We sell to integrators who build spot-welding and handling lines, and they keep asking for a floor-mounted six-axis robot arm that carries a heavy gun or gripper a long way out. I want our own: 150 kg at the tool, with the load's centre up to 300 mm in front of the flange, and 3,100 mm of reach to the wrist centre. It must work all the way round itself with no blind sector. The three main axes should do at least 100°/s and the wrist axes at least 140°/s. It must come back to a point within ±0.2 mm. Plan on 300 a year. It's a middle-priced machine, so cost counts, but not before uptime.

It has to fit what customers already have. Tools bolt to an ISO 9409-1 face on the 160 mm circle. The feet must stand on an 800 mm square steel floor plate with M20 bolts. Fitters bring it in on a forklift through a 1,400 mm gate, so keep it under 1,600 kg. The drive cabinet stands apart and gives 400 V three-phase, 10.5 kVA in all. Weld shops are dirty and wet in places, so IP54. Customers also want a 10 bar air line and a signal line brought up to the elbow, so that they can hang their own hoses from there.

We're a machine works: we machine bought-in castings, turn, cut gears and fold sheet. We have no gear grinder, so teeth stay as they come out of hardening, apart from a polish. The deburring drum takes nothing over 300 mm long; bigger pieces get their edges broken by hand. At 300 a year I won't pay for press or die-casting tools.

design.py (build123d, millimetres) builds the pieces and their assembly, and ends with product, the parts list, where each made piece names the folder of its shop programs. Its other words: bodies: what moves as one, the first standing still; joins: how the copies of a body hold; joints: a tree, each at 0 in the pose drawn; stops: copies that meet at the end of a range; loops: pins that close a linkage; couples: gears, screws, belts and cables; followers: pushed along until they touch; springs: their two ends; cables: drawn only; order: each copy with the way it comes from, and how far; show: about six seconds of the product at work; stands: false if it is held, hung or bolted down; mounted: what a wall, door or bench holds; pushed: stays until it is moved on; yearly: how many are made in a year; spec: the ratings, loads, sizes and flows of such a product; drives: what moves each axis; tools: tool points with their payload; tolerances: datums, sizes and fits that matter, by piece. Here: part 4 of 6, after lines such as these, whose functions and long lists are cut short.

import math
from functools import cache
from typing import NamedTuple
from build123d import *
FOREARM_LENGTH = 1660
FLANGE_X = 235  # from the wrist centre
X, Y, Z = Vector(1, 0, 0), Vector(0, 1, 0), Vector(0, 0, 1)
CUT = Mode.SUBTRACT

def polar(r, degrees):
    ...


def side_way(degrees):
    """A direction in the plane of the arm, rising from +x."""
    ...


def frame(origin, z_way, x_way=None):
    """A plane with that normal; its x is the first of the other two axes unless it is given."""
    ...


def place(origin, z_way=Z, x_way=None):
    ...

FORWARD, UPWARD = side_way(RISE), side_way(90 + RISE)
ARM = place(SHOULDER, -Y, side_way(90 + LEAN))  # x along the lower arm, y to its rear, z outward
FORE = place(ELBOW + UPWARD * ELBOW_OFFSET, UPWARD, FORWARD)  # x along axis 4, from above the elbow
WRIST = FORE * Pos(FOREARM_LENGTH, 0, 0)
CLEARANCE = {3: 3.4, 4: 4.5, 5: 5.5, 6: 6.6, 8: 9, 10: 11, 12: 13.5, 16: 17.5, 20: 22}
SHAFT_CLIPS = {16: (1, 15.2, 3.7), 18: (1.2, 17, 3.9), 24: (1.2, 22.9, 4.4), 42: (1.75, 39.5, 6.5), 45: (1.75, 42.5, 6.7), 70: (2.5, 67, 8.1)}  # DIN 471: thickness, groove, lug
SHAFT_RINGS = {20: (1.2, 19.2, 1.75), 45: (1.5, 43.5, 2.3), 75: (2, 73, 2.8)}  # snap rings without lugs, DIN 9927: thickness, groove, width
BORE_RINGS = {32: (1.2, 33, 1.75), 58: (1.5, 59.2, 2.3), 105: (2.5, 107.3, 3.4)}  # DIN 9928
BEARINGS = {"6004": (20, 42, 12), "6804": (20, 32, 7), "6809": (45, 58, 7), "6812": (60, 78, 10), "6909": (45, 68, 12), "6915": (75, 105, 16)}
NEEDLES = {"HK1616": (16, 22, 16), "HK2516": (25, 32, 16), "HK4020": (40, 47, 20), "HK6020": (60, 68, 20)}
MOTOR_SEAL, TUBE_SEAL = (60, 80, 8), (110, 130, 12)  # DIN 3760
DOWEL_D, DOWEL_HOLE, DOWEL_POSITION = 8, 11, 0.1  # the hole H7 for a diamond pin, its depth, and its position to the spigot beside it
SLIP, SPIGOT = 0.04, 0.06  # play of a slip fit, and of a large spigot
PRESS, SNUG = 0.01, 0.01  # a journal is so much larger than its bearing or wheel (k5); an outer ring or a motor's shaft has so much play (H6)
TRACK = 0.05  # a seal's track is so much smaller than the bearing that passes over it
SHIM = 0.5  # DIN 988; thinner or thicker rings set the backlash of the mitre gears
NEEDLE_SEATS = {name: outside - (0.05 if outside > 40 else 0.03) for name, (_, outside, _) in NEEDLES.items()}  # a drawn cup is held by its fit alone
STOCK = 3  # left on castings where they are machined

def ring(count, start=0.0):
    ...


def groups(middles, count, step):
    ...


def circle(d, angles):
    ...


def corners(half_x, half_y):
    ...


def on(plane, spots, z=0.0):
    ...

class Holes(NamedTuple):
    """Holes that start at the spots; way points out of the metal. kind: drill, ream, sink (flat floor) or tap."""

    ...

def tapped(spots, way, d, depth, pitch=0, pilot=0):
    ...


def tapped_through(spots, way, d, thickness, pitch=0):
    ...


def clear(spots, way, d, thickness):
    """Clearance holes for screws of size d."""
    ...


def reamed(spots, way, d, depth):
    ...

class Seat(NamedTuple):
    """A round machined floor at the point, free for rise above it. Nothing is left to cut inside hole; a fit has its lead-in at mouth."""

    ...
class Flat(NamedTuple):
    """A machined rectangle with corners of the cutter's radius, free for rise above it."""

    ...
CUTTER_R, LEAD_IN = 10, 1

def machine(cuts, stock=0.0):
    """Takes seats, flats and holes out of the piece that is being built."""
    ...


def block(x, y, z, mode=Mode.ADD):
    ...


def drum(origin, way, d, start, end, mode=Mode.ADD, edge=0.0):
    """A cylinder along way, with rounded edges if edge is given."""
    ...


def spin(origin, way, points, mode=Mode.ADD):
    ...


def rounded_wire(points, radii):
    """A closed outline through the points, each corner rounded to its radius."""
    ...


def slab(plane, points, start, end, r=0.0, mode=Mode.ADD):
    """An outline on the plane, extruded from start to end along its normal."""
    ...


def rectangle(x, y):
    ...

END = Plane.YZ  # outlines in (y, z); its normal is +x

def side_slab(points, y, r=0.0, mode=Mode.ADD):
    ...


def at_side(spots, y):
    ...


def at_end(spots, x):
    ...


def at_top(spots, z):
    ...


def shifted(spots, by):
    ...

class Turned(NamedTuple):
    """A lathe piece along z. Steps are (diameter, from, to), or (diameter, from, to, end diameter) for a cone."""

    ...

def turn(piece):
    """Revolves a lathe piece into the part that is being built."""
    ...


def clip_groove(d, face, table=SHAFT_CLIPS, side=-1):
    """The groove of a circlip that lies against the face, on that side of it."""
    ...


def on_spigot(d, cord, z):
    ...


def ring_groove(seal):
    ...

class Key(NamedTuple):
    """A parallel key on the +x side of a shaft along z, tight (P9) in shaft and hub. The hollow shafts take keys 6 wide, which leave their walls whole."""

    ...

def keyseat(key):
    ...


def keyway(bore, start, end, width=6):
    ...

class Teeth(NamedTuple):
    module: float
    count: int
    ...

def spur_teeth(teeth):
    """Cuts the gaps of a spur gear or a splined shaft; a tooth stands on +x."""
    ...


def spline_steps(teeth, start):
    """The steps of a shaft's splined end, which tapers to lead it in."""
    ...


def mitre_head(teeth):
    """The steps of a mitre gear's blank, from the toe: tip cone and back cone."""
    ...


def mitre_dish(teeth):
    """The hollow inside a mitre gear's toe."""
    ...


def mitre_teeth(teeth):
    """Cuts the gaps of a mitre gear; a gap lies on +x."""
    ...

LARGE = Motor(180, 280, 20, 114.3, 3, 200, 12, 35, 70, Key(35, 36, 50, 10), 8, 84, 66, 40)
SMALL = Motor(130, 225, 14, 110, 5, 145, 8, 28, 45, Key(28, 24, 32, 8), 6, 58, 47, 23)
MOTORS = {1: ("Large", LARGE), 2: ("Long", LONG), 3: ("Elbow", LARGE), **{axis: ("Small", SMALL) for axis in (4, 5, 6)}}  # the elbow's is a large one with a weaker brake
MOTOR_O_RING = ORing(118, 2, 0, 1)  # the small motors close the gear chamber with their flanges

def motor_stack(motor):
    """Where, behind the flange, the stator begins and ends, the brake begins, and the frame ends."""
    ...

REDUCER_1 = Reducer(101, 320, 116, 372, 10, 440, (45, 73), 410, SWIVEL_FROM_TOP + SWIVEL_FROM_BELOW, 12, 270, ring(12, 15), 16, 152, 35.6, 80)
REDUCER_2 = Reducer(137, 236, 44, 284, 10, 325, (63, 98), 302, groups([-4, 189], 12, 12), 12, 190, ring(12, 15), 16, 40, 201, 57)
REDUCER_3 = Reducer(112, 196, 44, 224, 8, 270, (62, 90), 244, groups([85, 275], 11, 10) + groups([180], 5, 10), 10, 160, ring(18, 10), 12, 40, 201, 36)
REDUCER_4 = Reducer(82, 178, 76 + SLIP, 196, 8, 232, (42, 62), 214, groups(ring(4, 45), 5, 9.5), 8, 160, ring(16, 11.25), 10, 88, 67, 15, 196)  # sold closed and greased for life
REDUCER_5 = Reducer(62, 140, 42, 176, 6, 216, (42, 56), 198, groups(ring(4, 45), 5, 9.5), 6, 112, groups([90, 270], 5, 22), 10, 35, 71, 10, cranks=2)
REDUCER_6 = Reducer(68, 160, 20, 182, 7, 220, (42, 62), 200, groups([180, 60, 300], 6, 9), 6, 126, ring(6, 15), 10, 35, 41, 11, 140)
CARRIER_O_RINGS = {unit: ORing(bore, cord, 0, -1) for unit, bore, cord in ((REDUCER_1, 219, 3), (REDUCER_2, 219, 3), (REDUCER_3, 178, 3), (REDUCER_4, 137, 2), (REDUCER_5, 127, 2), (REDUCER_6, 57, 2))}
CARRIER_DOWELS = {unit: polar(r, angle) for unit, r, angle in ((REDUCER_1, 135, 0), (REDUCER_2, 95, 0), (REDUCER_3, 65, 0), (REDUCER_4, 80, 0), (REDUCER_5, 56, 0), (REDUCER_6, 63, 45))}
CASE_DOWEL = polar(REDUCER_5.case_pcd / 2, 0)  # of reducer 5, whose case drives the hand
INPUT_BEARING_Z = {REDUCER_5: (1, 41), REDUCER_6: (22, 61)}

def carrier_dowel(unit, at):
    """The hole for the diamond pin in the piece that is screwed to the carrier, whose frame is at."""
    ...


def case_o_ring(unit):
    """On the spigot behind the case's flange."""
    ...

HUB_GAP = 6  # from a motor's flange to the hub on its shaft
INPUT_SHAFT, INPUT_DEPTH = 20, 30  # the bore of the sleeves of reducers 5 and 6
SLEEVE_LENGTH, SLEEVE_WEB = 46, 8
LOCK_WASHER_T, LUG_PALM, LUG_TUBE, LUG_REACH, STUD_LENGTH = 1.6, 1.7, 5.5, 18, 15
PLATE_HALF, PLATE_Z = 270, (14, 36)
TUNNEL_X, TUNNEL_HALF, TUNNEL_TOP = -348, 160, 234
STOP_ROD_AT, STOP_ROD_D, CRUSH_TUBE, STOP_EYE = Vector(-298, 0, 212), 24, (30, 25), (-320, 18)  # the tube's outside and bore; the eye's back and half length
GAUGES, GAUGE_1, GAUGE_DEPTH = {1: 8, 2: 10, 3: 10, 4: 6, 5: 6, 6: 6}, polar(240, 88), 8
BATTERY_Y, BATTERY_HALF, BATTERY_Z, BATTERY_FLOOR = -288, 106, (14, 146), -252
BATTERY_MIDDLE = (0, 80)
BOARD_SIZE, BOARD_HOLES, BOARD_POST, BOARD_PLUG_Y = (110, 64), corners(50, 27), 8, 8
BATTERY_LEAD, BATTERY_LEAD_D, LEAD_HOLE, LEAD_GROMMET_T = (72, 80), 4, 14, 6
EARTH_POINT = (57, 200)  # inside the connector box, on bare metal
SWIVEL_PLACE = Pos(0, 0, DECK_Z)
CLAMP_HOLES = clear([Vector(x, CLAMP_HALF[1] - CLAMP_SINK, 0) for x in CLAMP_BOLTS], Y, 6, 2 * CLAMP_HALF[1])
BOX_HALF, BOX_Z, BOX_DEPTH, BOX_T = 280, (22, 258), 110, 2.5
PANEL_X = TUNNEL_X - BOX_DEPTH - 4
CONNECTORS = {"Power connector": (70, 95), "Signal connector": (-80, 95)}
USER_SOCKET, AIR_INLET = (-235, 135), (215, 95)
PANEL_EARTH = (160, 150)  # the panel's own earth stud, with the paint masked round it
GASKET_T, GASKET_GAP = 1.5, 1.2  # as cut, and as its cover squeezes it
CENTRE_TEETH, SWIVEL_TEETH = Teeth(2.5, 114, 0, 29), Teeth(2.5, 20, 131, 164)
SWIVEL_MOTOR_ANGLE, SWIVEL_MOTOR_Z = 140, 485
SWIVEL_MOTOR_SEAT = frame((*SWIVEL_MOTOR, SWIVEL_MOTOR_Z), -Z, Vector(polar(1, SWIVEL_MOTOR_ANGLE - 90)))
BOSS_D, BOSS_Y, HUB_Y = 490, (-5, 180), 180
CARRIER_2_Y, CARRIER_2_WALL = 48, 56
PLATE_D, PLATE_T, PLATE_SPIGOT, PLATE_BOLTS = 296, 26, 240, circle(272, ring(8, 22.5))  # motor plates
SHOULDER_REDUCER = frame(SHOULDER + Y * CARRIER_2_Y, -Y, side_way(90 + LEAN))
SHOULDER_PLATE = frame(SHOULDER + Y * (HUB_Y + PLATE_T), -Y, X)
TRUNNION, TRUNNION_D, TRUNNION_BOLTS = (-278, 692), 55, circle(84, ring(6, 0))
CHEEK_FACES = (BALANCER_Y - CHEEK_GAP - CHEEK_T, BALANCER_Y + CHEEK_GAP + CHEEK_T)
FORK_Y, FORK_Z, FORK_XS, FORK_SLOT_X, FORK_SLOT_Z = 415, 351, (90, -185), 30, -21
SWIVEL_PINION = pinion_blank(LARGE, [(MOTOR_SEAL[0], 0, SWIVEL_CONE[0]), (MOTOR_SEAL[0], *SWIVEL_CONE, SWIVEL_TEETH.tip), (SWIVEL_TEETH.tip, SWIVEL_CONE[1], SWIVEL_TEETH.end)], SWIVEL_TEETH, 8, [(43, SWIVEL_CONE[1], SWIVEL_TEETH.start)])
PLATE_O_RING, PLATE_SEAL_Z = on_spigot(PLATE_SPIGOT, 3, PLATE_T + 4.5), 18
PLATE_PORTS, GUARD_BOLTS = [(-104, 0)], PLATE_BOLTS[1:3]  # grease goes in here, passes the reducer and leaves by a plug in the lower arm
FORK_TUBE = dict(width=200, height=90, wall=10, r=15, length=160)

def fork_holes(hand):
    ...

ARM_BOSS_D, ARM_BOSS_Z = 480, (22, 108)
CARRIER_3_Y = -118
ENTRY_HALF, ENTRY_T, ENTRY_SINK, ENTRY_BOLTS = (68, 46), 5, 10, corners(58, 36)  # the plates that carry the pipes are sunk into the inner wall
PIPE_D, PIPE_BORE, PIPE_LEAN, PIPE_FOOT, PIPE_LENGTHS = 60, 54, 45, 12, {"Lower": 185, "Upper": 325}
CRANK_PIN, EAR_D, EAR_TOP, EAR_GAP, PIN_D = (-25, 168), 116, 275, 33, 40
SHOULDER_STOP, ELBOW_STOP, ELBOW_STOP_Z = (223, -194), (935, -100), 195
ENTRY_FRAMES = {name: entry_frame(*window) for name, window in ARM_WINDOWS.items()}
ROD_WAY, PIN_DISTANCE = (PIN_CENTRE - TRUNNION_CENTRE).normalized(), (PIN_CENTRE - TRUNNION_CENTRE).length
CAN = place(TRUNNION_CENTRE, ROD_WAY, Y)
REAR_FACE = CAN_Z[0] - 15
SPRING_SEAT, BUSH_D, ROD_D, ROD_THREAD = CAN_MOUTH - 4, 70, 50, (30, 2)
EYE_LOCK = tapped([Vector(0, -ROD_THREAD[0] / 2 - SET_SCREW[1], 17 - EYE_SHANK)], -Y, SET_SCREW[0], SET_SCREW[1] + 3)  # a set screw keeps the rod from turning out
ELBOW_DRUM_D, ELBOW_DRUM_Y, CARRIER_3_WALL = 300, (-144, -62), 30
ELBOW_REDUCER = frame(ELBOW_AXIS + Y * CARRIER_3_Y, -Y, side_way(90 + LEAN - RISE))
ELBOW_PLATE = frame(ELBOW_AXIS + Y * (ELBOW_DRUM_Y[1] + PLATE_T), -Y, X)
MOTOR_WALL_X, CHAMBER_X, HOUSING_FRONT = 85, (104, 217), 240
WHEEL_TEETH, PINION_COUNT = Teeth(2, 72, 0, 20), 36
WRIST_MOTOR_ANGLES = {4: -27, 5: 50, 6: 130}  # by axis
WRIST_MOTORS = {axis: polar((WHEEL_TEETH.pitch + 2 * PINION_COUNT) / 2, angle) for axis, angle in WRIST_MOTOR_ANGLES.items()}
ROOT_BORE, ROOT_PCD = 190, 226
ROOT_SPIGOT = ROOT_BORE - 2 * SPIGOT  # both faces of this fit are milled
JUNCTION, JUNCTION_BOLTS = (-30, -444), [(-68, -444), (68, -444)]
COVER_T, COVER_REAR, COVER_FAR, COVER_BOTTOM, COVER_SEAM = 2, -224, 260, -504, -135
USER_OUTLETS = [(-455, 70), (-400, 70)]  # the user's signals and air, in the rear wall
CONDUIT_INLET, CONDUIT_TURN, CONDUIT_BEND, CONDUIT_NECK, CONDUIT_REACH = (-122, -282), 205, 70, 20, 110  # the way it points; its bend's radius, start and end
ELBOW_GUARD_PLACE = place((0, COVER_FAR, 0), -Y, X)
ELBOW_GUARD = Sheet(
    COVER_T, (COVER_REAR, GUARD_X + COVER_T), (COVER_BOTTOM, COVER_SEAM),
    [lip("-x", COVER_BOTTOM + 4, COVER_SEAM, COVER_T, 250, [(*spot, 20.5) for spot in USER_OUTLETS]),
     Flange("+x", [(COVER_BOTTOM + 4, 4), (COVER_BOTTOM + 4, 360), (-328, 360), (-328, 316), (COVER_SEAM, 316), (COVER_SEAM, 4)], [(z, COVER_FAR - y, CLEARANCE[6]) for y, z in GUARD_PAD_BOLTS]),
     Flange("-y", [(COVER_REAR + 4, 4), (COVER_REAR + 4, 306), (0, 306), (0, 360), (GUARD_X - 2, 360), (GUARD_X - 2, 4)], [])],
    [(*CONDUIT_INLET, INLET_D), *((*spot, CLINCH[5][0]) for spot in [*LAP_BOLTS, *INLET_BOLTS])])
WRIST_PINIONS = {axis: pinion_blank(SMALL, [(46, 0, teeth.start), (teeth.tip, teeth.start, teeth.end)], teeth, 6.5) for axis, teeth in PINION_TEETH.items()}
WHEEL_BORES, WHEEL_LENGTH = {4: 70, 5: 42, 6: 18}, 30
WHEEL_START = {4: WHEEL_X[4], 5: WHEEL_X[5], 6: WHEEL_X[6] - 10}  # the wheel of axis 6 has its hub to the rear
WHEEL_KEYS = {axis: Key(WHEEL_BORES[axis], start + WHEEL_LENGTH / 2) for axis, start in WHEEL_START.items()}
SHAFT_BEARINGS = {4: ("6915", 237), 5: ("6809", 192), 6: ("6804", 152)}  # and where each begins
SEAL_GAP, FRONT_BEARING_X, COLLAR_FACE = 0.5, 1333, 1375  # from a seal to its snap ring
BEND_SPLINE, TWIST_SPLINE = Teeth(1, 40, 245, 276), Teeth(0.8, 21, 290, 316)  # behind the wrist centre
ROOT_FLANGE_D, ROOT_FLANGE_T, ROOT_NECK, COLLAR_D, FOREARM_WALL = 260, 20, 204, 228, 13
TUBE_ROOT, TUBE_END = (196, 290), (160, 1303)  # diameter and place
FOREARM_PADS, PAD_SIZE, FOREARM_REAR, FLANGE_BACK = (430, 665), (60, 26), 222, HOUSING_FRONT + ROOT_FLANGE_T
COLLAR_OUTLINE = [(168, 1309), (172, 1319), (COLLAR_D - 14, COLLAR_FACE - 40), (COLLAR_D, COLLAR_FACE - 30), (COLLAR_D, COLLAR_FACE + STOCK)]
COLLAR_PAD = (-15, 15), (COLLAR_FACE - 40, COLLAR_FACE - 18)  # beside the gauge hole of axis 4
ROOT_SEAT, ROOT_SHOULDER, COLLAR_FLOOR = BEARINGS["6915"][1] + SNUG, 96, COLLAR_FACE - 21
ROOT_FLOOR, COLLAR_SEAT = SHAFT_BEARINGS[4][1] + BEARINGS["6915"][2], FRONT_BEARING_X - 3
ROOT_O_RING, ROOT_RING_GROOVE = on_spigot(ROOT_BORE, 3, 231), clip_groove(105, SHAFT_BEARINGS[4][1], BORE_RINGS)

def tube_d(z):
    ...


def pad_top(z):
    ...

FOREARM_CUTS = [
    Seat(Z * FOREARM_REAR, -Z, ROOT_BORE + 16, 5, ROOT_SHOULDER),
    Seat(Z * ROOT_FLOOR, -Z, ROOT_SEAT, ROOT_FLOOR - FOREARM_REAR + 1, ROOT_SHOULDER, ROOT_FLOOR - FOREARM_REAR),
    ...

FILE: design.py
@cache
def forearm_casting():
    rear, face, back = FOREARM_REAR - STOCK, HOUSING_FRONT - STOCK, FLANGE_BACK + STOCK
    root = [(ROOT_SHOULDER, rear), (ROOT_BORE + 2 * STOCK, rear), (ROOT_BORE + 2 * STOCK, face), (ROOT_FLANGE_D, face), (ROOT_FLANGE_D, FLANGE_BACK - 2), (ROOT_FLANGE_D - 10, back), (ROOT_NECK, back), (TUBE_ROOT[0] + 2, back + 7)]
    inside = [(ROOT_SHOULDER, COLLAR_FACE + STOCK), (ROOT_SHOULDER, COLLAR_SEAT - 7), *((d - 2 * FOREARM_WALL, z) for d, z in (TUBE_END, TUBE_ROOT)), (150, FLANGE_BACK + 12), (ROOT_SHOULDER, FLANGE_BACK)]
    with BuildPart() as part:
        spin((0, 0, 0), Z, [*root, TUBE_ROOT, TUBE_END, *COLLAR_OUTLINE, *inside])
        for z in FOREARM_PADS:
            slab(Plane.XZ, shifted(corners(PAD_SIZE[0] / 2, PAD_SIZE[1] / 2), (0, z)), -pad_top(z) - STOCK, 10 - tube_d(z) / 2, 6)
        slab(END, rectangle(*COLLAR_PAD), -COLLAR_D / 2 - 3, 14 - COLLAR_D / 2, 3)
    return part.part


def make_forearm():
    beyond = ROOT_FLANGE_D + 10
    with BuildPart() as part:
        add(forearm_casting())
        spin((0, 0, 0), Z, [(ROOT_SPIGOT - 2 * LEAD_IN, FOREARM_REAR), (ROOT_SPIGOT, FOREARM_REAR + LEAD_IN), (ROOT_SPIGOT, HOUSING_FRONT), (beyond, HOUSING_FRONT), (beyond, FOREARM_REAR)], CUT)
        spin((0, 0, 0), Z, rectangle((ROOT_NECK, beyond), (FLANGE_BACK, FLANGE_BACK + 2 * STOCK)), CUT)
        ring_groove(ROOT_O_RING)
        drum((0, 0, 0), Z, *ROOT_RING_GROOVE, CUT)
        machine(FOREARM_CUTS)
    return part.part


# ---------------------------------------------------------------- Wrist: about the wrist centre, x forward
WRIST_BACK = COLLAR_FACE + REDUCER_4.flange_z[1] - FOREARM_LENGTH
WRIST_FLANGE_D, WRIST_FLANGE_T, BARREL_D, BARREL_Y = 190, 20, 120, (-60, 62)
WRIST_SCREW_SEAT = (140, WRIST_BACK + WRIST_FLANGE_T, WRIST_BACK + WRIST_FLANGE_T + 2 * STOCK)  # the flange is faced under its screws, from this diameter outward
NECK_ROWS = [(WRIST_BACK + 18, 67, 62), (-190, 62, 52), (-170, 60, 49), (-120, 59, 49), (-70, 58, 49), (-20, 57, 49)]  # x, half width, half height
ROLL_REDUCER = frame(X * WRIST_BACK, -X, Y)
BEND_REDUCER = frame(Y * BARREL_Y[0], -Y, X)
HAND_FRONT = 146
FLANGE_REDUCER = frame(X * (HAND_FRONT + REDUCER_6.flange_z[1]), -X, Y)
SUPPORT_BEARING_Y, SLEEVE_SEAT, GAUGE_5 = 41, 82, (-50, 0)
# The pinion sleeve is pressed in, and its flange is screwed to the floor of a pocket, clear of reducer 4
SLEEVE_FLANGE, SLEEVE_POCKET, SLEEVE_SINK, SLEEVE_BOLTS = (108, 9), 9.5, 5.5, circle(95, ring(6))
ROLL_CARRIER = clear(on(ROLL_REDUCER, REDUCER_4.carrier_bolts, -WRIST_FLANGE_T), X, 10, WRIST_FLANGE_T + STOCK)
WRIST_BODY_CUTS = [
    Seat(X * WRIST_BACK, -X, WRIST_FLANGE_D + 16, 5, 98),
    Seat(X * (WRIST_BACK + SLEEVE_POCKET), -X, SLEEVE_FLANGE[0] + 0.5, SLEEVE_POCKET + 1, SLEEVE_SEAT - 6),
    Seat(X * (WRIST_BACK + 66), -X, SLEEVE_SEAT, 59, SLEEVE_SEAT - 6, 66 - SLEEVE_POCKET),
    Seat(Y * (BARREL_Y[0] - 3), -Y, 166, 5, REDUCER_5.hub - 6),
    Seat(Y * BARREL_Y[0], -Y, REDUCER_5.hub + SPIGOT, 4, 92, 3),
    Seat(Y * BARREL_Y[1], Y, BARREL_D + 16, 5, MOTOR_SEAL[1] - 6),
    Seat(Y * (BARREL_Y[1] - 9), Y, MOTOR_SEAL[1], 10, 72, 9),
    Seat(Y * SUPPORT_BEARING_Y, Y, BEARINGS["6812"][1] - PRESS, 13, 70),
    ROLL_CARRIER,
    tapped(on(ROLL_REDUCER, SLEEVE_BOLTS, -SLEEVE_POCKET), -X, 5, 12),
    tapped(on(BEND_REDUCER, REDUCER_5.carrier_bolts), -Y, 10, 17, pilot=20),
    carrier_dowel(REDUCER_4, ROLL_REDUCER),
    carrier_dowel(REDUCER_5, BEND_REDUCER),
    reamed([Vector(WRIST_BACK + 9, -WRIST_FLANGE_D / 2, 0)], -Y, GAUGES[4], GAUGE_DEPTH),
    reamed(at_side([GAUGE_5], BARREL_Y[1]), Y, GAUGES[5], GAUGE_DEPTH),
]


@cache
def wrist_body_casting():
    inside, seat, _ = WRIST_SCREW_SEAT
    stock = [(WRIST_FLANGE_D - 6 - 2 * STOCK, seat + STOCK), (inside + STOCK, seat + STOCK), (inside, seat)]
    with BuildPart() as part:
        for x, width, height in NECK_ROWS:
            with BuildSketch(END.offset(x)):
                Ellipse(width, height)
        loft()
        spin((0, 0, 0), X, [(0, WRIST_BACK - STOCK), (WRIST_FLANGE_D, WRIST_BACK - STOCK), (WRIST_FLANGE_D, seat - 3), *stock, (0, seat)])
        spin((0, 0, 0), Y, [(0, BARREL_Y[0] - 3 - STOCK), (148, BARREL_Y[0] - 3 - STOCK), (148, -37), (144, -35), (BARREL_D + 4, -35), (BARREL_D, -31), (BARREL_D, BARREL_Y[1] + STOCK), (0, BARREL_Y[1] + STOCK)])
        spin((0, 0, 0), Y, [(0, -70), (92, -70), (92, 26), (70, 34), (70, 70), (0, 70)], CUT)
        drum((0, 0, 0), X, SLEEVE_SEAT + 1, WRIST_BACK + 62, -10, CUT)
    return part.part


def make_wrist_body():
    with BuildPart() as part:
        add(wrist_body_casting())
        spin((0, 0, 0), X, rectangle((WRIST_SCREW_SEAT[0], WRIST_FLANGE_D), WRIST_SCREW_SEAT[1:]), CUT)
        machine(WRIST_BODY_CUTS)
    return part.part


BEND_TEETH, MITRE_TEETH, TRANSFER_TEETH = Teeth(2.5, 29), Teeth(2.5, 20), Teeth(2, 27, 7, 23)
CROSS_X = 2 * TRANSFER_TEETH.pitch  # the second cross shaft
HAND_D, RING_Y, CHEEK_Y, CHEEK_HALF, GEAR_FLOOR = 220, (BARREL_Y[0] - REDUCER_5.flange_z[0], -68), (66, 116), 64, 78
CARTRIDGE_D, CARTRIDGE_Y, CARTRIDGE_BOLTS = 60, 31, corners(14, 34.5)
GEAR_COVER_OUTLINE, GEAR_COVER_RADII = rectangle((-58, HAND_FRONT - 1), (-CHEEK_HALF, CHEEK_HALF)), [44, 12, 12, 44]
GEAR_COVER_BOLTS = [(-46, -14), (-46, 14), *((x, z) for x in (-8, 38, 84, 126) for z in (-55, 55))]
GEAR_POCKET = (174, 94)
COVER_DOWEL, COVER_DOWELS = (6, 20), [(61, -55), (61, 55)]  # they keep the cover in line with the idler's pin
HAND_TOOLING = circle(198, (72, 108, 252, 288))
HAND_DOWEL = on(BEND_REDUCER, [CASE_DOWEL], REDUCER_5.flange_z[0])
HAND_CUTS = [
    Seat(Y * RING_Y[0], -Y, HAND_D + 8, 18, REDUCER_5.body - 6),
    Seat(Y * (RING_Y[1] + 3), -Y, REDUCER_5.body + SPIGOT, 38, REDUCER_5.body - 6, RING_Y[1] + 3 - RING_Y[0]),
    Flat(Vector(44, CHEEK_Y[1], 0), Y, 232, 150, 5),
    Flat(Vector(CROSS_X / 2, GEAR_FLOOR, 0), Y, *GEAR_POCKET, 42),
    Seat(Y * (CHEEK_Y[0] - 3), Y, CARTRIDGE_D + SLIP, 16, CARTRIDGE_D - 6, GEAR_FLOOR - CHEEK_Y[0] + 3),
    Seat(Vector(CROSS_X, 4, 0), Y, CARTRIDGE_D + SLIP, GEAR_FLOOR - 3, CARTRIDGE_D - 6, GEAR_FLOOR - 4),
    Seat(X * HAND_FRONT, X, HAND_D + 52, 5, REDUCER_6.back - 6),
    Seat(X * (HAND_FRONT - 6.5), X, REDUCER_6.back + SPIGOT, 7.5, 64, 6.5),
    Holes(at_side(HAND_TOOLING, RING_Y[0] - STOCK), -Y, 6.6, 40),
    tapped(on(BEND_REDUCER, REDUCER_5.case_bolts, REDUCER_5.flange_z[0]), -Y, 6, 16),
    reamed(HAND_DOWEL, -Y, DOWEL_D, DOWEL_HOLE),
    tapped(on(FLANGE_REDUCER, REDUCER_6.case_bolts, REDUCER_6.flange_z[1]), X, 6, 12, pilot=14),
    tapped(at_side(GEAR_COVER_BOLTS, CHEEK_Y[1]), Y, 5, 14),
    tapped(at_side([*CARTRIDGE_BOLTS, *shifted(CARTRIDGE_BOLTS, (CROSS_X, 0))], GEAR_FLOOR), Y, 5, 8.2, pilot=9.5),
    reamed([Vector(CROSS_X / 2, GEAR_FLOOR, 0)], Y, 16, 14),
    reamed(at_side(COVER_DOWELS, CHEEK_Y[1]), Y, COVER_DOWEL[0], DOWEL_HOLE),
    reamed(at_side([GAUGE_5], CHEEK_Y[1]), Y, GAUGES[5], CHEEK_Y[1] - CHEEK_Y[0] + 1),
    reamed([Vector(105, 90, CHEEK_HALF)], Z, GAUGES[6], GAUGE_DEPTH),
]


@cache
def hand_casting():
    nose = [(2 * r, CROSS_X - x) for x, r in (polar(37, angle) for angle in (0, 12, 24, 35))]
    with BuildPart() as part:
        # a cone that clears the neck at full bend, and the face for reducer 6
        spin((0, 0, 0), X, [*nose, (190, 130), (HAND_D - 4, 138), (HAND_D, 142), (HAND_D, HAND_FRONT + STOCK), (0, HAND_FRONT + STOCK)])
        # near side: the ring round reducer 5 and its web
        spin((0, 0, 0), Y, [(0, RING_Y[0] - STOCK), (HAND_D, RING_Y[0] - STOCK), (HAND_D, -88), (HAND_D - 8, -86), (HAND_D - 8, -80), (HAND_D, -78), (HAND_D, RING_Y[1] - 3), (HAND_D - 6, RING_Y[1]), (0, RING_Y[1])])
        add(Solid.make_loft([rounded_wire(at_end(rectangle(y, (-half, half)), x), 6) for x, y, half in ((50, (-101, -69), 92), (100, (-103, -69), 70), (144, (-102, -60), 38))]))
        side_slab([(104, -74), (144, -78), (144, 78), (104, 74)], (-77, -68.5))
        # far side: the gear case and the tube for the second cross shaft
        side_slab(rectangle((-58, HAND_FRONT + STOCK), (-CHEEK_HALF, CHEEK_HALF)), (CHEEK_Y[0], CHEEK_Y[1] + STOCK), GEAR_COVER_RADII)
        drum((CROSS_X, 0, 0), Y, 73, 0, CHEEK_Y[0] + 2)
        drum((0, 0, 0), X, 64, CROSS_X + 2, HAND_FRONT + 5, CUT)
        drum((0, -14, 0), X, 80, HAND_FRONT - 10, HAND_FRONT + 5, CUT)  # lets the grease into reducer 6
    return part.part


def make_tilting_housing():
    with BuildPart() as part:
        add(hand_casting())
        machine(HAND_CUTS)
    return part.part


GEAR_COVER_T, GEAR_COVER_PORT, IDLER_NOSE = 12, (27, 34), (10, 7)
GEAR_GASKET_WINDOW = shifted(corners(GEAR_POCKET[0] / 2 - 2, GEAR_POCKET[1] / 2), (CROSS_X / 2 - 2, 0))
GEAR_COVER_HOLES = clear(at_top(GEAR_COVER_BOLTS, GEAR_COVER_T), Z, 5, GEAR_COVER_T)
GEAR_COVER_CUTS = [
    GEAR_COVER_HOLES,
    tapped_through(at_top([GEAR_COVER_PORT], GEAR_COVER_T), Z, 10, GEAR_COVER_T, 1),
    reamed([X * CROSS_X / 2], -Z, *IDLER_NOSE),
    reamed(at_top(COVER_DOWELS, GEAR_COVER_T), Z, COVER_DOWEL[0], GEAR_COVER_T + 1),
    Holes(at_top([GAUGE_5], GEAR_COVER_T), Z, GAUGES[5] + 1, GEAR_COVER_T + 1),
]
GEAR_GASKET_HOLES = [*((*spot, CLEARANCE[5]) for spot in GEAR_COVER_BOLTS), *((*spot, CLEARANCE[6]) for spot in (*COVER_DOWELS, GAUGE_5))]


def make_gear_cover():
    with BuildPart() as part:
        slab(Plane.XY, GEAR_COVER_OUTLINE, 0, GEAR_COVER_T, GEAR_COVER_RADII)
        machine(GEAR_COVER_CUTS)
    return part.part


def make_gear_gasket():
    with BuildPart() as part:
        slab(Plane.XY, GEAR_COVER_OUTLINE, 0, GASKET_T, GEAR_COVER_RADII)
        slab(Plane.XY, GEAR_GASKET_WINDOW, 0, GASKET_T, CUTTER_R, CUT)
        machine([Holes([Vector(x, y, GASKET_T)], Z, d, GASKET_T + 1) for x, y, d in GEAR_GASKET_HOLES])
    return part.part


# The cover is steel, as the screws of reducer 5 bear on it: 20 x 14 kN hold 4160 N m by friction, against 2780 from the brake
BEND_COVER = Turned([(HAND_D, 0, 11), (HAND_D, 11, 14, HAND_D - 6), (178, 14, 20, 120), (120, 20, 23, 40), (40, 23, 25, 34)], [(REDUCER_5.body + SPIGOT, 0, 8)])
BEND_COVER_SINK = 6.5
BEND_COVER_CUTS = [
    Holes(at_top(REDUCER_5.case_bolts, 14), Z, 11, BEND_COVER_SINK, "sink"),
    clear(at_top(REDUCER_5.case_bolts, 14 - BEND_COVER_SINK), Z, 6, 14 - BEND_COVER_SINK),
    tapped_through(at_top(circle(196, (90, 270)), 14), Z, 10, 14),  # for jacking it off
    tapped_through([Vector(0, 0, 25)], Z, 10, 17, 1),
    Holes(at_top(circle(110, groups([0], 3, 40)), 21), Z, 18, 3, "sink"),
]


def make_bend_cover():
    with BuildPart() as part:
        turn(BEND_COVER)
        machine(BEND_COVER_CUTS)
    return part.part


# ISO 9409-1 on a circle of 160: M10 threads and pin holes 10 H7 in the front face, recess 100 H7
TOOL_FLANGE_T = FLANGE_X - HAND_FRONT - REDUCER_6.flange_z[1]
TOOL_FLANGE = Turned([(200, -3, TOOL_FLANGE_T)], [(REDUCER_6.hub + SPIGOT, -3, 0), (100, TOOL_FLANGE_T - 8, TOOL_FLANGE_T - 1), (140, TOOL_FLANGE_T - 1, TOOL_FLANGE_T)], edge=1)
TOOL_PINS, FLANGE_SINK = (90, 270), 11
FLANGE_BOLTS = [(x, -y) for x, y in REDUCER_6.carrier_bolts]
FLANGE_HOLES = clear(at_top(FLANGE_BOLTS, TOOL_FLANGE_T - FLANGE_SINK), Z, 10, TOOL_FLANGE_T - FLANGE_SINK)
TOOL_FLANGE_CUTS = [
    Holes(at_top(FLANGE_BOLTS, TOOL_FLANGE_T), Z, 17.5, FLANGE_SINK, "sink"),
    FLANGE_HOLES,
    tapped(at_top(circle(160, [a for a in ring(12) if a not in TOOL_PINS]), TOOL_FLANGE_T), Z, 10, 16),
    reamed(at_top(circle(160, TOOL_PINS), TOOL_FLANGE_T), Z, 10, 12),
    carrier_dowel(REDUCER_6, frame((0, 0, 0), -Z, X)),
    reamed([Vector(0, 100, 7)], Y, GAUGES[6], GAUGE_DEPTH),
]


def make_tool_flange():
    with BuildPart() as part:
        turn(TOOL_FLANGE)
        machine(TOOL_FLANGE_CUTS)
    return part.part


# Gears inside the wrist. A mitre gear's apex is its origin.
BEND_HEAD, MITRE_HEAD = mitre_head(BEND_TEETH), mitre_head(MITRE_TEETH)
BEND_DISH, MITRE_DISH = mitre_dish(BEND_TEETH), mitre_dish(MITRE_TEETH)
SLEEVE_Z = (52, 6 - WRIST_BACK)  # behind the wrist centre
# Each bearing is pressed on its shaft and slides in its seat; the shafts are relieved between their journals
SLEEVE_BEARINGS, SLEEVE_O_RING = [(z, z + BEARINGS["6909"][2]) for z in (SLEEVE_Z[0], 206)], on_spigot(SLEEVE_SEAT, 2, 190)
SLEEVE_SHOULDER = -WRIST_BACK - SLEEVE_POCKET
SLEEVE_BACK = SLEEVE_SHOULDER + SLEEVE_FLANGE[1]
PINION_SLEEVE = Turned(
    [(78, SLEEVE_Z[0], 160), (SLEEVE_SEAT + 2 * PRESS, 160, SLEEVE_SHOULDER), (SLEEVE_FLANGE[0], SLEEVE_SHOULDER, SLEEVE_BACK), (76, SLEEVE_BACK, SLEEVE_Z[1])],
    [(68 + SNUG, *SLEEVE_BEARINGS[0]), (60, SLEEVE_BEARINGS[0][1], SLEEVE_BEARINGS[1][0]), (68 + SNUG, SLEEVE_BEARINGS[1][0], SLEEVE_Z[1])], [SLEEVE_O_RING.groove])
SLEEVE_CUTS = [Holes(at_top(SLEEVE_BOLTS, SLEEVE_BACK), Z, 9.5, SLEEVE_SINK, "sink"), clear(at_top(SLEEVE_BOLTS, SLEEVE_BACK - SLEEVE_SINK), Z, 5, SLEEVE_FLANGE[1] - SLEEVE_SINK)]
TWIST_NEEDLES, TWIST_BEARING = (31, 47), (260, 267)  # the needles take the mitre's radial load, the ball bearing its thrust
BEND_CLIP, BEND_CONE = clip_groove(45, SLEEVE_BEARINGS[1][1], side=1), (230, 234)
TWIST_RING, TWIST_CONE = clip_groove(20, TWIST_BEARING[1], SHAFT_RINGS, 1), (277, 280)
BEND_SHAFT = Turned(
    [*BEND_HEAD, (52, BEND_HEAD[-1][2], SLEEVE_Z[0]), (45 + PRESS, SLEEVE_Z[0], BEND_CLIP[2]), (45 - TRACK, BEND_CLIP[2], BEND_CONE[0]), (45 - TRACK, *BEND_CONE, BEND_SPLINE.tip), *spline_steps(BEND_SPLINE, BEND_CONE[1])],
    [BEND_DISH, (NEEDLE_SEATS["HK2516"], BEND_DISH[2], TWIST_NEEDLES[1]), (27, TWIST_NEEDLES[1], SLEEVE_Z[0]), (25, SLEEVE_Z[0], TWIST_BEARING[0]), (32 + SNUG, TWIST_BEARING[0], BEND_SPLINE.end)],
    [(44.5, SLEEVE_BEARINGS[0][1] + 1, SLEEVE_BEARINGS[1][0] - 1), BEND_CLIP, (37, BEND_CONE[1], BEND_SPLINE.start)], [clip_groove(32, TWIST_BEARING[1], BORE_RINGS, 1)])
TWIST_SHAFT = Turned(
    [*MITRE_HEAD, (36, MITRE_HEAD[-1][2], 29), (NEEDLES["HK2516"][0], 29, TWIST_NEEDLES[1] + 2), (23, TWIST_NEEDLES[1] + 2, TWIST_BEARING[0]), (20 + PRESS, TWIST_BEARING[0], TWIST_RING[2]), (20 - TRACK, TWIST_RING[2], TWIST_CONE[0]), (20 - TRACK, *TWIST_CONE, TWIST_SPLINE.tip), *spline_steps(TWIST_SPLINE, TWIST_CONE[1])],
    [MITRE_DISH], [TWIST_RING, (14.5, TWIST_CONE[1], TWIST_SPLINE.start)])
BEND_SLEEVE_Y, FLANGE_SLEEVE_X = 58, HAND_FRONT - 6 - CROSS_X  # where the reducers' sleeves begin, from the apex


def input_mitre(head, dish, sleeve):
    """A mitre gear whose shaft is drawn into a reducer's sleeve by a screw, against a shim."""
    return Turned([*head, (30, head[-1][2], sleeve - SHIM), (INPUT_SHAFT, sleeve - SHIM, sleeve + INPUT_DEPTH)], [dish]), Key(INPUT_SHAFT, sleeve + INPUT_DEPTH / 2), tapped([Vector(0, 0, sleeve + INPUT_DEPTH)], Z, 6, 14)


BEND_MITRE, FLANGE_MITRE = input_mitre(BEND_HEAD, BEND_DISH, BEND_SLEEVE_Y), input_mitre(MITRE_HEAD, MITRE_DISH, FLANGE_SLEEVE_X)
TRANSFER_Y = GEAR_FLOOR + 8
TRANSFER_END = TRANSFER_Y + TRANSFER_TEETH.end
CROSS_BEARINGS = (CARTRIDGE_Y + BEARINGS["6004"][2], TRANSFER_Y - BEARINGS["6004"][2])  # their inner faces
CROSS_SHAFT = Turned([*MITRE_HEAD, (26, MITRE_HEAD[-1][2], CARTRIDGE_Y), (20 + PRESS, CARTRIDGE_Y, TRANSFER_Y - 0.5), (18 + PRESS, TRANSFER_Y - 0.5, TRANSFER_END + 4)], [MITRE_DISH], [(19.5, CROSS_BEARINGS[0] + 1, CROSS_BEARINGS[1] - 1), clip_groove(18, TRANSFER_END, side=1)])
CROSS_SHAFT_KEY = Key(18, TRANSFER_Y + TRANSFER_TEETH.end / 2, 20)
CARTRIDGE_O_RING = on_spigot(CARTRIDGE_D, 2, GEAR_FLOOR - 6.5)
CARTRIDGE = Turned(
    [(50, CARTRIDGE_Y, SUPPORT_BEARING_Y - 1, CARTRIDGE_D - SNUG), (CARTRIDGE_D - SNUG, SUPPORT_BEARING_Y - 1, GEAR_FLOOR + SHIM), (88, GEAR_FLOOR + SHIM, TRANSFER_Y)],
    [(42 + SNUG, CARTRIDGE_Y, CROSS_BEARINGS[0]), (36, *CROSS_BEARINGS), (42 + SNUG, CROSS_BEARINGS[1], TRANSFER_Y)], [CARTRIDGE_O_RING.groove])
# One plate under each cartridge's flange; its thickness is chosen to set the mitres' backlash
SHIM_OUTLINE, SHIM_R, SHIM_HOLES = corners(32.5, 44), 12, [(0, 0, CARTRIDGE_D + 0.5), *((*spot, CLEARANCE[5]) for spot in CARTRIDGE_BOLTS)]
CARTRIDGE_HOLES, CARTRIDGE_FLATS = clear(at_top(CARTRIDGE_BOLTS, TRANSFER_Y), Z, 5, 8), 61
TRANSFER_GEAR = Turned([(26.5, 0, TRANSFER_TEETH.start), (TRANSFER_TEETH.tip, TRANSFER_TEETH.start, TRANSFER_TEETH.end)], [(18, 0, TRANSFER_TEETH.end)])
IDLER_GEAR = Turned([TRANSFER_GEAR.outside[1]], [(NEEDLE_SEATS["HK1616"], TRANSFER_TEETH.start, TRANSFER_TEETH.end)])
COVER_Y = CHEEK_Y[1] + GASKET_GAP
IDLER_PIN = Turned(  # pressed into the floor, and carried by the cover at its other end
    [(16.03, CHEEK_Y[0] + 0.5, GEAR_FLOOR), (26, GEAR_FLOOR, TRANSFER_Y + TRANSFER_TEETH.start - 0.1), (16, TRANSFER_Y + TRANSFER_TEETH.start - 0.1, CHEEK_Y[1] + 0.5), (IDLER_NOSE[0] - SNUG, CHEEK_Y[1] + 0.5, CHEEK_Y[1] + 0.5 + IDLER_NOSE[1])],
    grooves=[clip_groove(16, TRANSFER_END + 0.1, side=1)])


def make_pinion_sleeve():
    with BuildPart() as part:
        turn(PINION_SLEEVE)
        machine(SLEEVE_CUTS)
    return part.part


def build_mitre(teeth, blank, key, *holes):
    turn(blank)
    mitre_teeth(teeth)
    keyseat(key)
    machine(holes)


def make_bend_shaft():
    with BuildPart() as part:
        turn(BEND_SHAFT)
        mitre_teeth(BEND_TEETH)
        spur_teeth(BEND_SPLINE)
    return part.part


def make_bend_mitre():
    with BuildPart() as part:
        build_mitre(BEND_TEETH, *BEND_MITRE)
    return part.part


def make_twist_shaft():
    with BuildPart() as part:
        turn(TWIST_SHAFT)
        mitre_teeth(MITRE_TEETH)
        spur_teeth(TWIST_SPLINE)
    return part.part


@cache
def make_cross_shaft():
    with BuildPart() as part:
        build_mitre(MITRE_TEETH, CROSS_SHAFT, CROSS_SHAFT_KEY)
    return part.part


def make_flange_mitre():
    with BuildPart() as part:
        build_mitre(MITRE_TEETH, *FLANGE_MITRE)
    return part.part


@cache
def make_cross_cartridge():
    with BuildPart() as part:
        turn(CARTRIDGE)
        block((-CARTRIDGE_FLATS / 2, CARTRIDGE_FLATS / 2), (-50, 50), (0, 100), Mode.INTERSECT)
        machine([CARTRIDGE_HOLES])
    return part.part


@cache
def make_cartridge_shim():
    with BuildPart() as part:
        slab(Plane.XY, SHIM_OUTLINE, 0, SHIM, SHIM_R)
        machine([Holes([Vector(x, y, SHIM)], Z, d, 1) for x, y, d in SHIM_HOLES])
    return part.part


@cache
def make_transfer_gear():
    with BuildPart() as part:
        turn(TRANSFER_GEAR)
        spur_teeth(TRANSFER_TEETH)
        keyway(18, 0, TRANSFER_TEETH.end)
    return part.part


def make_idler_gear():
    with BuildPart() as part:
        turn(IDLER_GEAR)
        spur_teeth(TRANSFER_TEETH)
    return part.part


def make_idler_pin():
    with BuildPart() as part:
        turn(IDLER_PIN)
    return part.part


# ---------------------------------------------------------------- Where the pieces sit
def mesh_turn(direction, turn_by, count, mate_count):
    """How far a spur gear must be turned to mesh with one that is turned by turn_by and sees it in that direction."""
    phase = (direction - turn_by) * count / 360
    return direction + 180 - (0.5 - phase) * 360 / mate_count


def way(location, local=Z):
    return (location * Pos(local)).position - location.position


def xyz(vector):
    return [round(v, 6) for v in vector]


def up_by(z):
    return Pos(0, 0, z)


ROLL = FORE * place((0, 0, 0), X)  # z along axis 4, y up
BACK = WRIST * place((0, 0, 0), -X)  # z from the wrist centre back toward the elbow
ROD_FRAME = CAN * up_by(PIN_DISTANCE)
REDUCER_PLACES = {1: SWIVEL_PLACE, 2: SHOULDER_REDUCER.location, 3: FORE * ELBOW_REDUCER.location, 4: WRIST * ROLL_REDUCER.location, 5: WRIST * BEND_REDUCER.location, 6: WRIST * FLANGE_REDUCER.location}
REDUCERS = {1: REDUCER_1, 2: REDUCER_2, 3: REDUCER_3, 4: REDUCER_4, 5: REDUCER_5, 6: REDUCER_6}
PLATE_PLACES = {2: SHOULDER_PLATE.location, 3: FORE * ELBOW_PLATE.location}
MOTOR_PLACES = {1: SWIVEL_MOTOR_SEAT.location, **PLATE_PLACES, **{axis: ROLL * Pos(*spot, MOTOR_WALL_X) for axis, spot in WRIST_MOTORS.items()}}
ROTOR_TURNS = {1: SWIVEL_MOTOR_ANGLE - 90 - mesh_turn(SWIVEL_MOTOR_ANGLE, 0, CENTRE_TEETH.count, SWIVEL_TEETH.count), 2: 0, 3: 0, **{axis: mesh_turn(angle, 0, WHEEL_TEETH.count, PINION_COUNT) for axis, angle in WRIST_MOTOR_ANGLES.items()}}
ROTORS = {axis: at * Rot(0, 0, ROTOR_TURNS[axis]) for axis, at in MOTOR_PLACES.items()}
MOTOR_GAPS = {2: HUB_Y + PLATE_T - CARRIER_2_Y, 3: ELBOW_DRUM_Y[1] + PLATE_T - CARRIER_3_Y}
WHEEL_PLACES = {4: ROLL * up_by(WHEEL_START[4]), 5: ROLL * up_by(WHEEL_START[5]), 6: ROLL * up_by(WHEEL_START[6] + WHEEL_LENGTH) * Rot(180, 0, 0)}
BEND_MITRE_PLACE, FLANGE_MITRE_PLACE = WRIST * place((0, 0, 0), -Y, -X), WRIST * place((CROSS_X, 0, 0), X)
BEND_SLEEVE_MOUTH = BARREL_Y[0] + BEND_SLEEVE_Y
CARTRIDGE_PLACES = [WRIST * place((x, 0, 0), Y) for x in (0, CROSS_X)]
CROSS_TURN = 180 / MITRE_TEETH.count
CROSS_PLACES = [at * Rot(0, 0, CROSS_TURN) for at in CARTRIDGE_PLACES]
IDLER_PLACE = WRIST * place((CROSS_X / 2, 0, 0), Y)
IDLER_TURN = Rot(0, 0, mesh_turn(0, CROSS_TURN, TRANSFER_TEETH.count, TRANSFER_TEETH.count))
GEAR_COVER_PLACE = WRIST * place((0, COVER_Y, 0), Y)
BEND_COVER_PLACE = REDUCER_PLACES[5] * up_by(REDUCER_5.flange_z[1])
TOOL_PLACE = WRIST * place((FLANGE_X - TOOL_FLANGE_T, 0, 0), X)
CAN_BOSS_PLACES = [CAN * place((0, 0, 0), X * side) for side in (-1, 1)]
TRUNNION_PLACES = [place((TRUNNION[0], y, TRUNNION[1]), Y * side) for y, side in zip(CHEEK_FACES, (-1, 1))]
CAN_CAP_PLACE = CAN * place((0, 0, REAR_FACE), -Z)
ROD_PIN_PLACE = ARM * Pos(*CRANK_PIN, EAR_TOP)
SHOULDER_STOP_PLACE, ELBOW_STOP_PLACE = ARM * place((*SHOULDER_STOP, ARM_BOSS_Z[0]), -Z), ARM * place((*ELBOW_STOP, ELBOW_STOP_Z), -Z)
BASE_COVER_PLACES = [Rot(0, 0, angle) * place((0, BATTERY_Y, 0), -Y) for angle in (0, 180)]
BOARD_PLACE = place((BATTERY_MIDDLE[0], BATTERY_FLOOR - BOARD_POST, BATTERY_MIDDLE[1]), -Y)
BOTTOM_PLACE = place((0, 0, PLATE_Z[0]), -Z)
STOP_ROD_PLACES = [place(STOP_ROD_AT, Y * side) for side in (1, -1)]
CONNECTOR_PLACES = [place((PANEL_X, y, z), -X) for y, z in CONNECTORS.values()]
SOCKET_PLACES = [place((PANEL_X, y, z), -X) for y, z in (USER_SOCKET, AIR_INLET)]
JUNCTION_PLACE = FORE * place((JUNCTION[0], ELBOW_DRUM_Y[1] - 2, JUNCTION[1]), Y)

OUTLET_PLACES = [FORE * ELBOW_GUARD_PLACE * place(spot, -X) for spot in ELBOW_GUARD.spots("-x", USER_OUTLETS)]
PLUG_PLACES = {axis: [at * place((side * motor.socket_x, 0, motor_stack(motor)[3]), -Z, -X if axis == 2 else X) for side in (1, -1)] for axis, at in MOTOR_PLACES.items() for motor in [MOTORS[axis][1]]}
ENTRY_PLACES = {name: ARM * entry.location for name, entry in ENTRY_FRAMES.items()}
PIPE_PLACES = {name: at * Pos(PIPE_FOOT, 0, ENTRY_T) * Rot(0, PIPE_LEAN, 0) for name, at in ENTRY_PLACES.items()}
HOLDER_TURNS = {"Lower": -55, "Upper": 35}  # each is set so that the lines lie untwisted
HOLDER_PLACES = {name: at * up_by(PIPE_LENGTHS[name]) * Rot(0, 0, HOLDER_TURNS[name]) for name, at in PIPE_PLACES.items()}
CONDUIT_FLANGE_PLACE = FORE * place(at_side([CONDUIT_INLET], COVER_FAR)[0], Y, side_way(CONDUIT_TURN))
BASE_EARTH_PLACE, PANEL_EARTH_PLACE = place((TUNNEL_X - BOX_T, *EARTH_POINT), -X, -Z), place((PANEL_X + BOX_T, *PANEL_EARTH), X, -Y)
LEAD_GROMMET_PLACE = place((BATTERY_LEAD[0], BATTERY_FLOOR + 1, BATTERY_LEAD[1]), Y)
EYE_LOCK_PLACE = ROD_FRAME * place(EYE_LOCK.spots[0], EYE_LOCK.way)
ROD_NUT = (ROD_THREAD[0], 46, 24)  # thread, across flats, height

# ---------------------------------------------------------------- Order of assembly
# Cap screws are class 12.9. Every screw is tightened to torque with medium threadlocker, which also seals those that pass into a grease room.
# On steel and iron they take their full torque: 9 N m (M5), 15 (M6), 37 (M8), 73 (M10), 128 (M12) and 318 (M16).
# On aluminium they have hardened washers and take 22 N m (M8), 40 (M10) and 70 (M12), which is 120 MPa under the washer at most.
# The M8 in the forearm's collar take 25 N m; those of the aluminium covers, and those on plastics, take 3 N m (M5) and 5 (M6).
PLACES = {}  # of the pieces whose copies are numbered as they are fitted
BODIES = {name: [] for name in ("base", "turret", "arm", "elbow", "wrist", "hand", "flange", "can", "rod", "dog", "conduit elbow", "centre gear", *(f"rotor {axis}" for axis in REDUCERS), "shaft 4", "shaft 5", "shaft 6", "bend mitre", "cross shaft 1", "idler", "cross shaft 2", "flange mitre")}
JOINS = []


def fit(name, *places):
    """Enters copies of a piece at these places, and gives their names."""
    known = PLACES.setdefault(name, [])
    known += places
    return [f"{name}-{k + 1}" for k in range(len(known) - len(places), len(known))]


def ride(body, copies):
    """Enters the copies as part of that body."""
    copies = [copies] if isinstance(copies, str) else copies
    BODIES[body] += copies
    return copies


def step(copies, side=None, travel=0):
    return {"put": copies, "from": xyz(side), "travel": travel} if side else {"put": copies}


def put(body, copies, side=None, travel=0, join=None):
    """A step of the order; join is (copy, kind)."""
    copies = ride(body, copies)
    JOINS.extend([copy, *join] for copy in copies if join)
    return step(copies, side, travel)


def group(name, steps, side=None, travel=0):
    """What is built aside, and the step that brings it in."""
    return [{"group": name, "steps": steps}, step([f"@{name}"], side, travel)]


def screw_in(body, name, at, spots, side, lift=0.0, travel=30):
    """Copies whose z points to that side, lift above the spots in the frame at."""
    return put(body, fit(name, *(at * place(Vector(spot) + side * lift, side) for spot in spots)), way(at, side), travel)


def screws(body, size, at, holes, lift=0.0, kind="Screw"):
    """Screws whose heads lie lift above the mouths of the holes."""
    return screw_in(body, f"{kind} {size}", at, holes.spots, holes.way, lift, int(size.split("x")[1]) + 5)


def ring_screws(body, size, at, holes, kind="Screw"):
    """Screws round a neck: each comes in from the side, then goes down its hole."""
    entry = screws(body, size, at, holes, kind=kind)
    outward = [way(at, spot - holes.way * spot.dot(holes.way)) for spot in holes.spots]
    return [{"put": [copy], "path": [xyz(way(at, holes.way) * entry["travel"]), xyz(side * 1.5)]} for copy, side in zip(entry["put"], outward)]


def buttons(body, size, at, holes, lift=0.0):
    return screws(body, size, at, holes, lift, "Button screw")


def mouths(spots, side):
    return Holes(spots, side, 0, 0)


def clinch(body, sheet, at, holes):
    """Nuts that are pressed into the back of a sheet's holes."""
    return put(body, fit(f"Clinch nut M{holes.d}", *(at * place(spot - holes.way * holes.depth, -holes.way) for spot in holes.spots)), -way(at, holes.way), 10, (sheet, "press"))


def o_ring(body, seal, at, side=1):
    """side: the end from which it is rolled onto a spigot."""
    return put(body, fit(f"O-ring {seal.bore}x{seal.cord}", at * up_by(seal.middle)), way(at) * (seal.side or side), 40)


def bearing(name, at, inner, outer, side, travel, press):
    """inner and outer: the bodies that carry the rings; press: the copy that each is pressed on."""
    rings = [ride(body, fit(f"Bearing {name} {ring_name}", at))[0] for body, ring_name in ((inner, "inner ring"), (outer, "outer ring"))]
    JOINS.extend([copy, seat, "press"] for copy, seat in zip(rings, press) if seat)
    return step(rings, side, travel)


def clip(body, d, at, side, seat, kind="Shaft circlip"):
    return put(body, fit(f"{kind} {d}", at), side, 70, (seat, "snap"))


def seal_in(body, name, at, seat):
    """A seal that is pressed in with its open side out; its closed side lies in the frame at."""
    return put(body, fit(name, at), way(at), 80, (seat, "press"))


def dowel(body, size, at, spot, side, seat):
    """A pin that stands half out of the spot."""
    return put(body, fit(f"Dowel {size[0]}x{size[1]}", at * place(spot - side * size[1] / 2, side)), way(at, side), 20, (seat, "press"))


def diamond_pin(body, at, spot, seat):
    """It clocks what a spigot centres on the z of the frame at, and is relieved toward that spigot."""
    return put(body, fit("Diamond pin", at * place(Vector(spot), Z, Vector(spot).normalized())), way(at), 20, (seat, "press"))


def carrier_pin(axis, body, seat):
    return diamond_pin(body, REDUCER_PLACES[axis], CARRIER_DOWELS[REDUCERS[axis]], seat)


def key_in(body, key, at):
    return put(body, fit(f"Key {key.width}x{key.length}", at * key.place), way(at, X), 15)


def motor_parts(axis, body):
    """The copies of a motor, which come as one."""
    size, at = MOTORS[axis][0], MOTOR_PLACES[axis]
    return [*(ride(body, fit(f"{size} motor {part}", at))[0] for part in ("frame", "stator", "brake", "encoder")), *ride(f"rotor {axis}", fit(f"{size} motor rotor", ROTORS[axis]))]


def motor_steps(axis, body, pinion=None, pinion_screw=None):
    """A motor gets its key and pinion aside, goes in, and is screwed down and plugged."""
    motor, at, rotor = MOTORS[axis][1], MOTOR_PLACES[axis], f"rotor {axis}"
    aside = [step(motor_parts(axis, body)), key_in(rotor, motor.key, ROTORS[axis])]
    if motor is SMALL:
        aside += [o_ring(body, MOTOR_O_RING, at)]
    if pinion:
        seat = (SWIVEL_PINION if axis == 1 else WRIST_PINIONS[axis]).inside[-1][1]
        aside += [put(rotor, pinion, way(at), 80), screws(rotor, pinion_screw, ROTORS[axis], mouths([Z * (HUB_GAP + seat)], Z))]
    plugs = [*fit("Large power plug" if axis < 4 else "Power plug", PLUG_PLACES[axis][0]), *fit("Signal plug", PLUG_PLACES[axis][1])]
    return [*group(f"motor {axis}", aside, -way(at), 200), screws(body, "M12x40" if axis < 4 else "M8x25", at, mouths(at_top(motor.bolts, -motor.flange), -Z), kind="Washer screw"), put(body, plugs, -way(at), 20)]


def reducer_steps(axis, case, carrier, input_body):
    """The copies of a reducer, which come as one, and the O-rings on its case and its carrier."""
    unit, at, name = REDUCERS[axis], REDUCER_PLACES[axis], f"Reducer {axis}"
    parts = [
        *ride(case, [f"{name} case-1", f"{name} seal-1", *fit(f"{name} bearing", *(at * up_by(unit.level(k)) for k in (0, 3)))]),
        *ride(carrier, [f"{name} carrier-1", *fit(f"{name} disc", at, at * up_by(unit.section))]),
        *ride(input_body, f"{name} input-1"),
        *(ride(case if z > unit.level(4) else carrier, fit(f"{name} input bearing", at * up_by(z)))[0] for z in INPUT_BEARING_Z.get(unit, ())),
    ]
    return [step(parts), o_ring(case, case_o_ring(unit), at), o_ring(carrier, CARRIER_O_RINGS[unit], at)]


def direct_drive(axis, body):
    """Motor plate and motor of axis 2 or 3, on a reducer that is already screwed on."""
    at = PLATE_PLACES[axis]
    plate = fit("Motor plate", at)
    aside = [put(body, plate), put(body, fit("Shaft seal 60", at * up_by(PLATE_SEAL_Z - MOTOR_SEAL[2])), -way(at), 30, (plate[0], "press")), o_ring(body, PLATE_O_RING, at)]
    return [
        *group(f"motor plate {axis}", aside, -way(at), 120),
        screws(body, "M10x45", at, mouths(at_top([spot for spot in PLATE_BOLTS if axis == 3 or spot not in GUARD_BOLTS], 0), -Z)),
        screw_in(body, "Grease nipple", at, at_top(PLATE_PORTS, 0), -Z),
        *motor_steps(axis, body),
        screw_in(f"rotor {axis}", "Screw M8x40", at, [Z * (LARGE.shaft_length + 22)], Z, travel=260),
    ]


def shaft_weldment(axis, name):
    """A tube with its two ends welded in."""
    body = f"shaft {axis}"
    return [put(body, f"{name} tube-1"), put(body, f"{name} rear end-1", -FORWARD, 20, (f"{name} tube-1", "weld")), put(body, f"{name} front end-1", FORWARD, 20, (f"{name} tube-1", "weld"))]


def rear_bearing_steps(axis, name, outer):
    """The bearing is pressed on the shaft's rear end, before a snap ring."""
    (size, z), body, end = SHAFT_BEARINGS[axis], f"shaft {axis}", f"{name} rear end-1"
    d = BEARINGS[size][0]
    return [bearing(size, ROLL * up_by(z), body, outer, -FORWARD, 90, (end, None)), clip(body, d, ROLL * up_by(z - SHAFT_RINGS[d][0]), -FORWARD, end, "Shaft snap ring")]


def wheel_steps(axis, name, outer, seat):
    """The bearing is shut into its seat and sealed, and the wheel goes on."""
    (size, z), body, end = SHAFT_BEARINGS[axis], f"shaft {axis}", f"{name} rear end-1"
    d, outside, _ = BEARINGS[size]
    ring_z = z - BORE_RINGS[outside][0]
    return [
        clip(outer, outside, ROLL * up_by(ring_z), -FORWARD, seat, "Bore circlip"),
        seal_in(outer, f"Shaft seal {d}", ROLL * place(Z * (ring_z - SEAL_GAP), -Z), seat),
        key_in(body, WHEEL_KEYS[axis], ROLL),
        put(body, f"{name} wheel-1", -FORWARD, 100, (end, "press")),
        clip(body, WHEEL_BORES[axis], ROLL * up_by(WHEEL_START[axis] - SHAFT_CLIPS[WHEEL_BORES[axis]][0]), -FORWARD, end),
    ]


def cartridge_steps(k):
    """A cross shaft in its bearing cartridge, with its transfer gear."""
    body, at = f"cross shaft {k + 1}", CROSS_PLACES[k]
    cartridge, shaft = fit("Cross cartridge", CARTRIDGE_PLACES[k]), fit("Cross shaft", at)
    aside = [
        put("hand", cartridge),
        o_ring("hand", CARTRIDGE_O_RING, CARTRIDGE_PLACES[k], -1),
        *group(body, [put(body, shaft), bearing("6004", at * up_by(CARTRIDGE_Y), body, "hand", Y, 100, (shaft[0], None))], -Y, 100),
        bearing("6004", at * up_by(CROSS_BEARINGS[1]), body, "hand", Y, 50, (shaft[0], None)),
        key_in(body, CROSS_SHAFT_KEY, at),
        put(body, fit("Transfer gear", at * up_by(TRANSFER_Y)), Y, 40, (shaft[0], "press")),
        clip(body, 18, at * up_by(TRANSFER_END), Y, shaft[0]),
    ]
    shim = put("hand", fit("Cartridge shim", CARTRIDGE_PLACES[k] * up_by(GEAR_FLOOR)), Y, 60)
    return [shim, *group(f"cartridge {k + 1}", aside, Y, 120), screws("hand", "M5x14", CARTRIDGE_PLACES[k], CARTRIDGE_HOLES)]


def input_steps(axis, case, carrier, name, at, mitre, sleeve):
    """Reducer 5 or 6 gets its mitre gear aside."""
    body = name.lower()
    keyed = [put(body, f"{name}-1"), put(body, fit("Shim 20", at * up_by(sleeve - SHIM)), way(at), 40), key_in(body, mitre[1], at)]
    return [*reducer_steps(axis, case, carrier, body), *group(body, keyed, -way(at), 50), screw_in(body, "Screw M6x20", at, [Z * (sleeve + INPUT_DEPTH + 1 + SLEEVE_WEB)], Z, travel=60)]


def needles(name, at, cup_body, seat, pin_body, side, travel=40):
    cup = ride(cup_body, fit(f"Needle bearing {name} cup", at))
    JOINS.append([cup[0], seat, "press"])
    return step([*cup, *ride(pin_body, fit(f"Needle bearing {name} needles", at))], side, travel)


def fork_steps():
    steps = []
    for side in (-1, 1):
        for x, hand in zip(FORK_XS, (side, -side)):
            at = Pos(x, side * FORK_Y, FORK_Z) * Rot(0, 0, 90 + 90 * side)
            steps += [put("turret", fit("Fork pocket left" if hand < 0 else "Fork pocket right", at), Y * side, 30), screws("turret", "M12x30", at, mouths(fork_holes(hand).spots, -Y), FORK_TUBE["wall"])]
    return steps


def user_ports(body, places, thickness):
    """A socket for the user's signals and an air coupling, each with its nut."""
    out = way(places[0])
    return [put(body, [*fit("User socket", places[0]), *fit("Air coupling", places[1])], out, 30), put(body, fit("Panel nut", *(at * place((0, 0, -thickness), -Z) for at in places)), -out, 30)]


def clamp_steps(body, at, name="Harness clamp"):
    return [put(body, fit(name, at), way(at, Y), 20), screws(body, "M6x70", at, CLAMP_HOLES)]


def earth_steps(at):
    """A lug under a lock washer."""
    return [put("base", fit("Earth lug", at), way(at), 30), put("base", fit("Lock washer", at * up_by(LUG_PALM)), way(at), 30)]
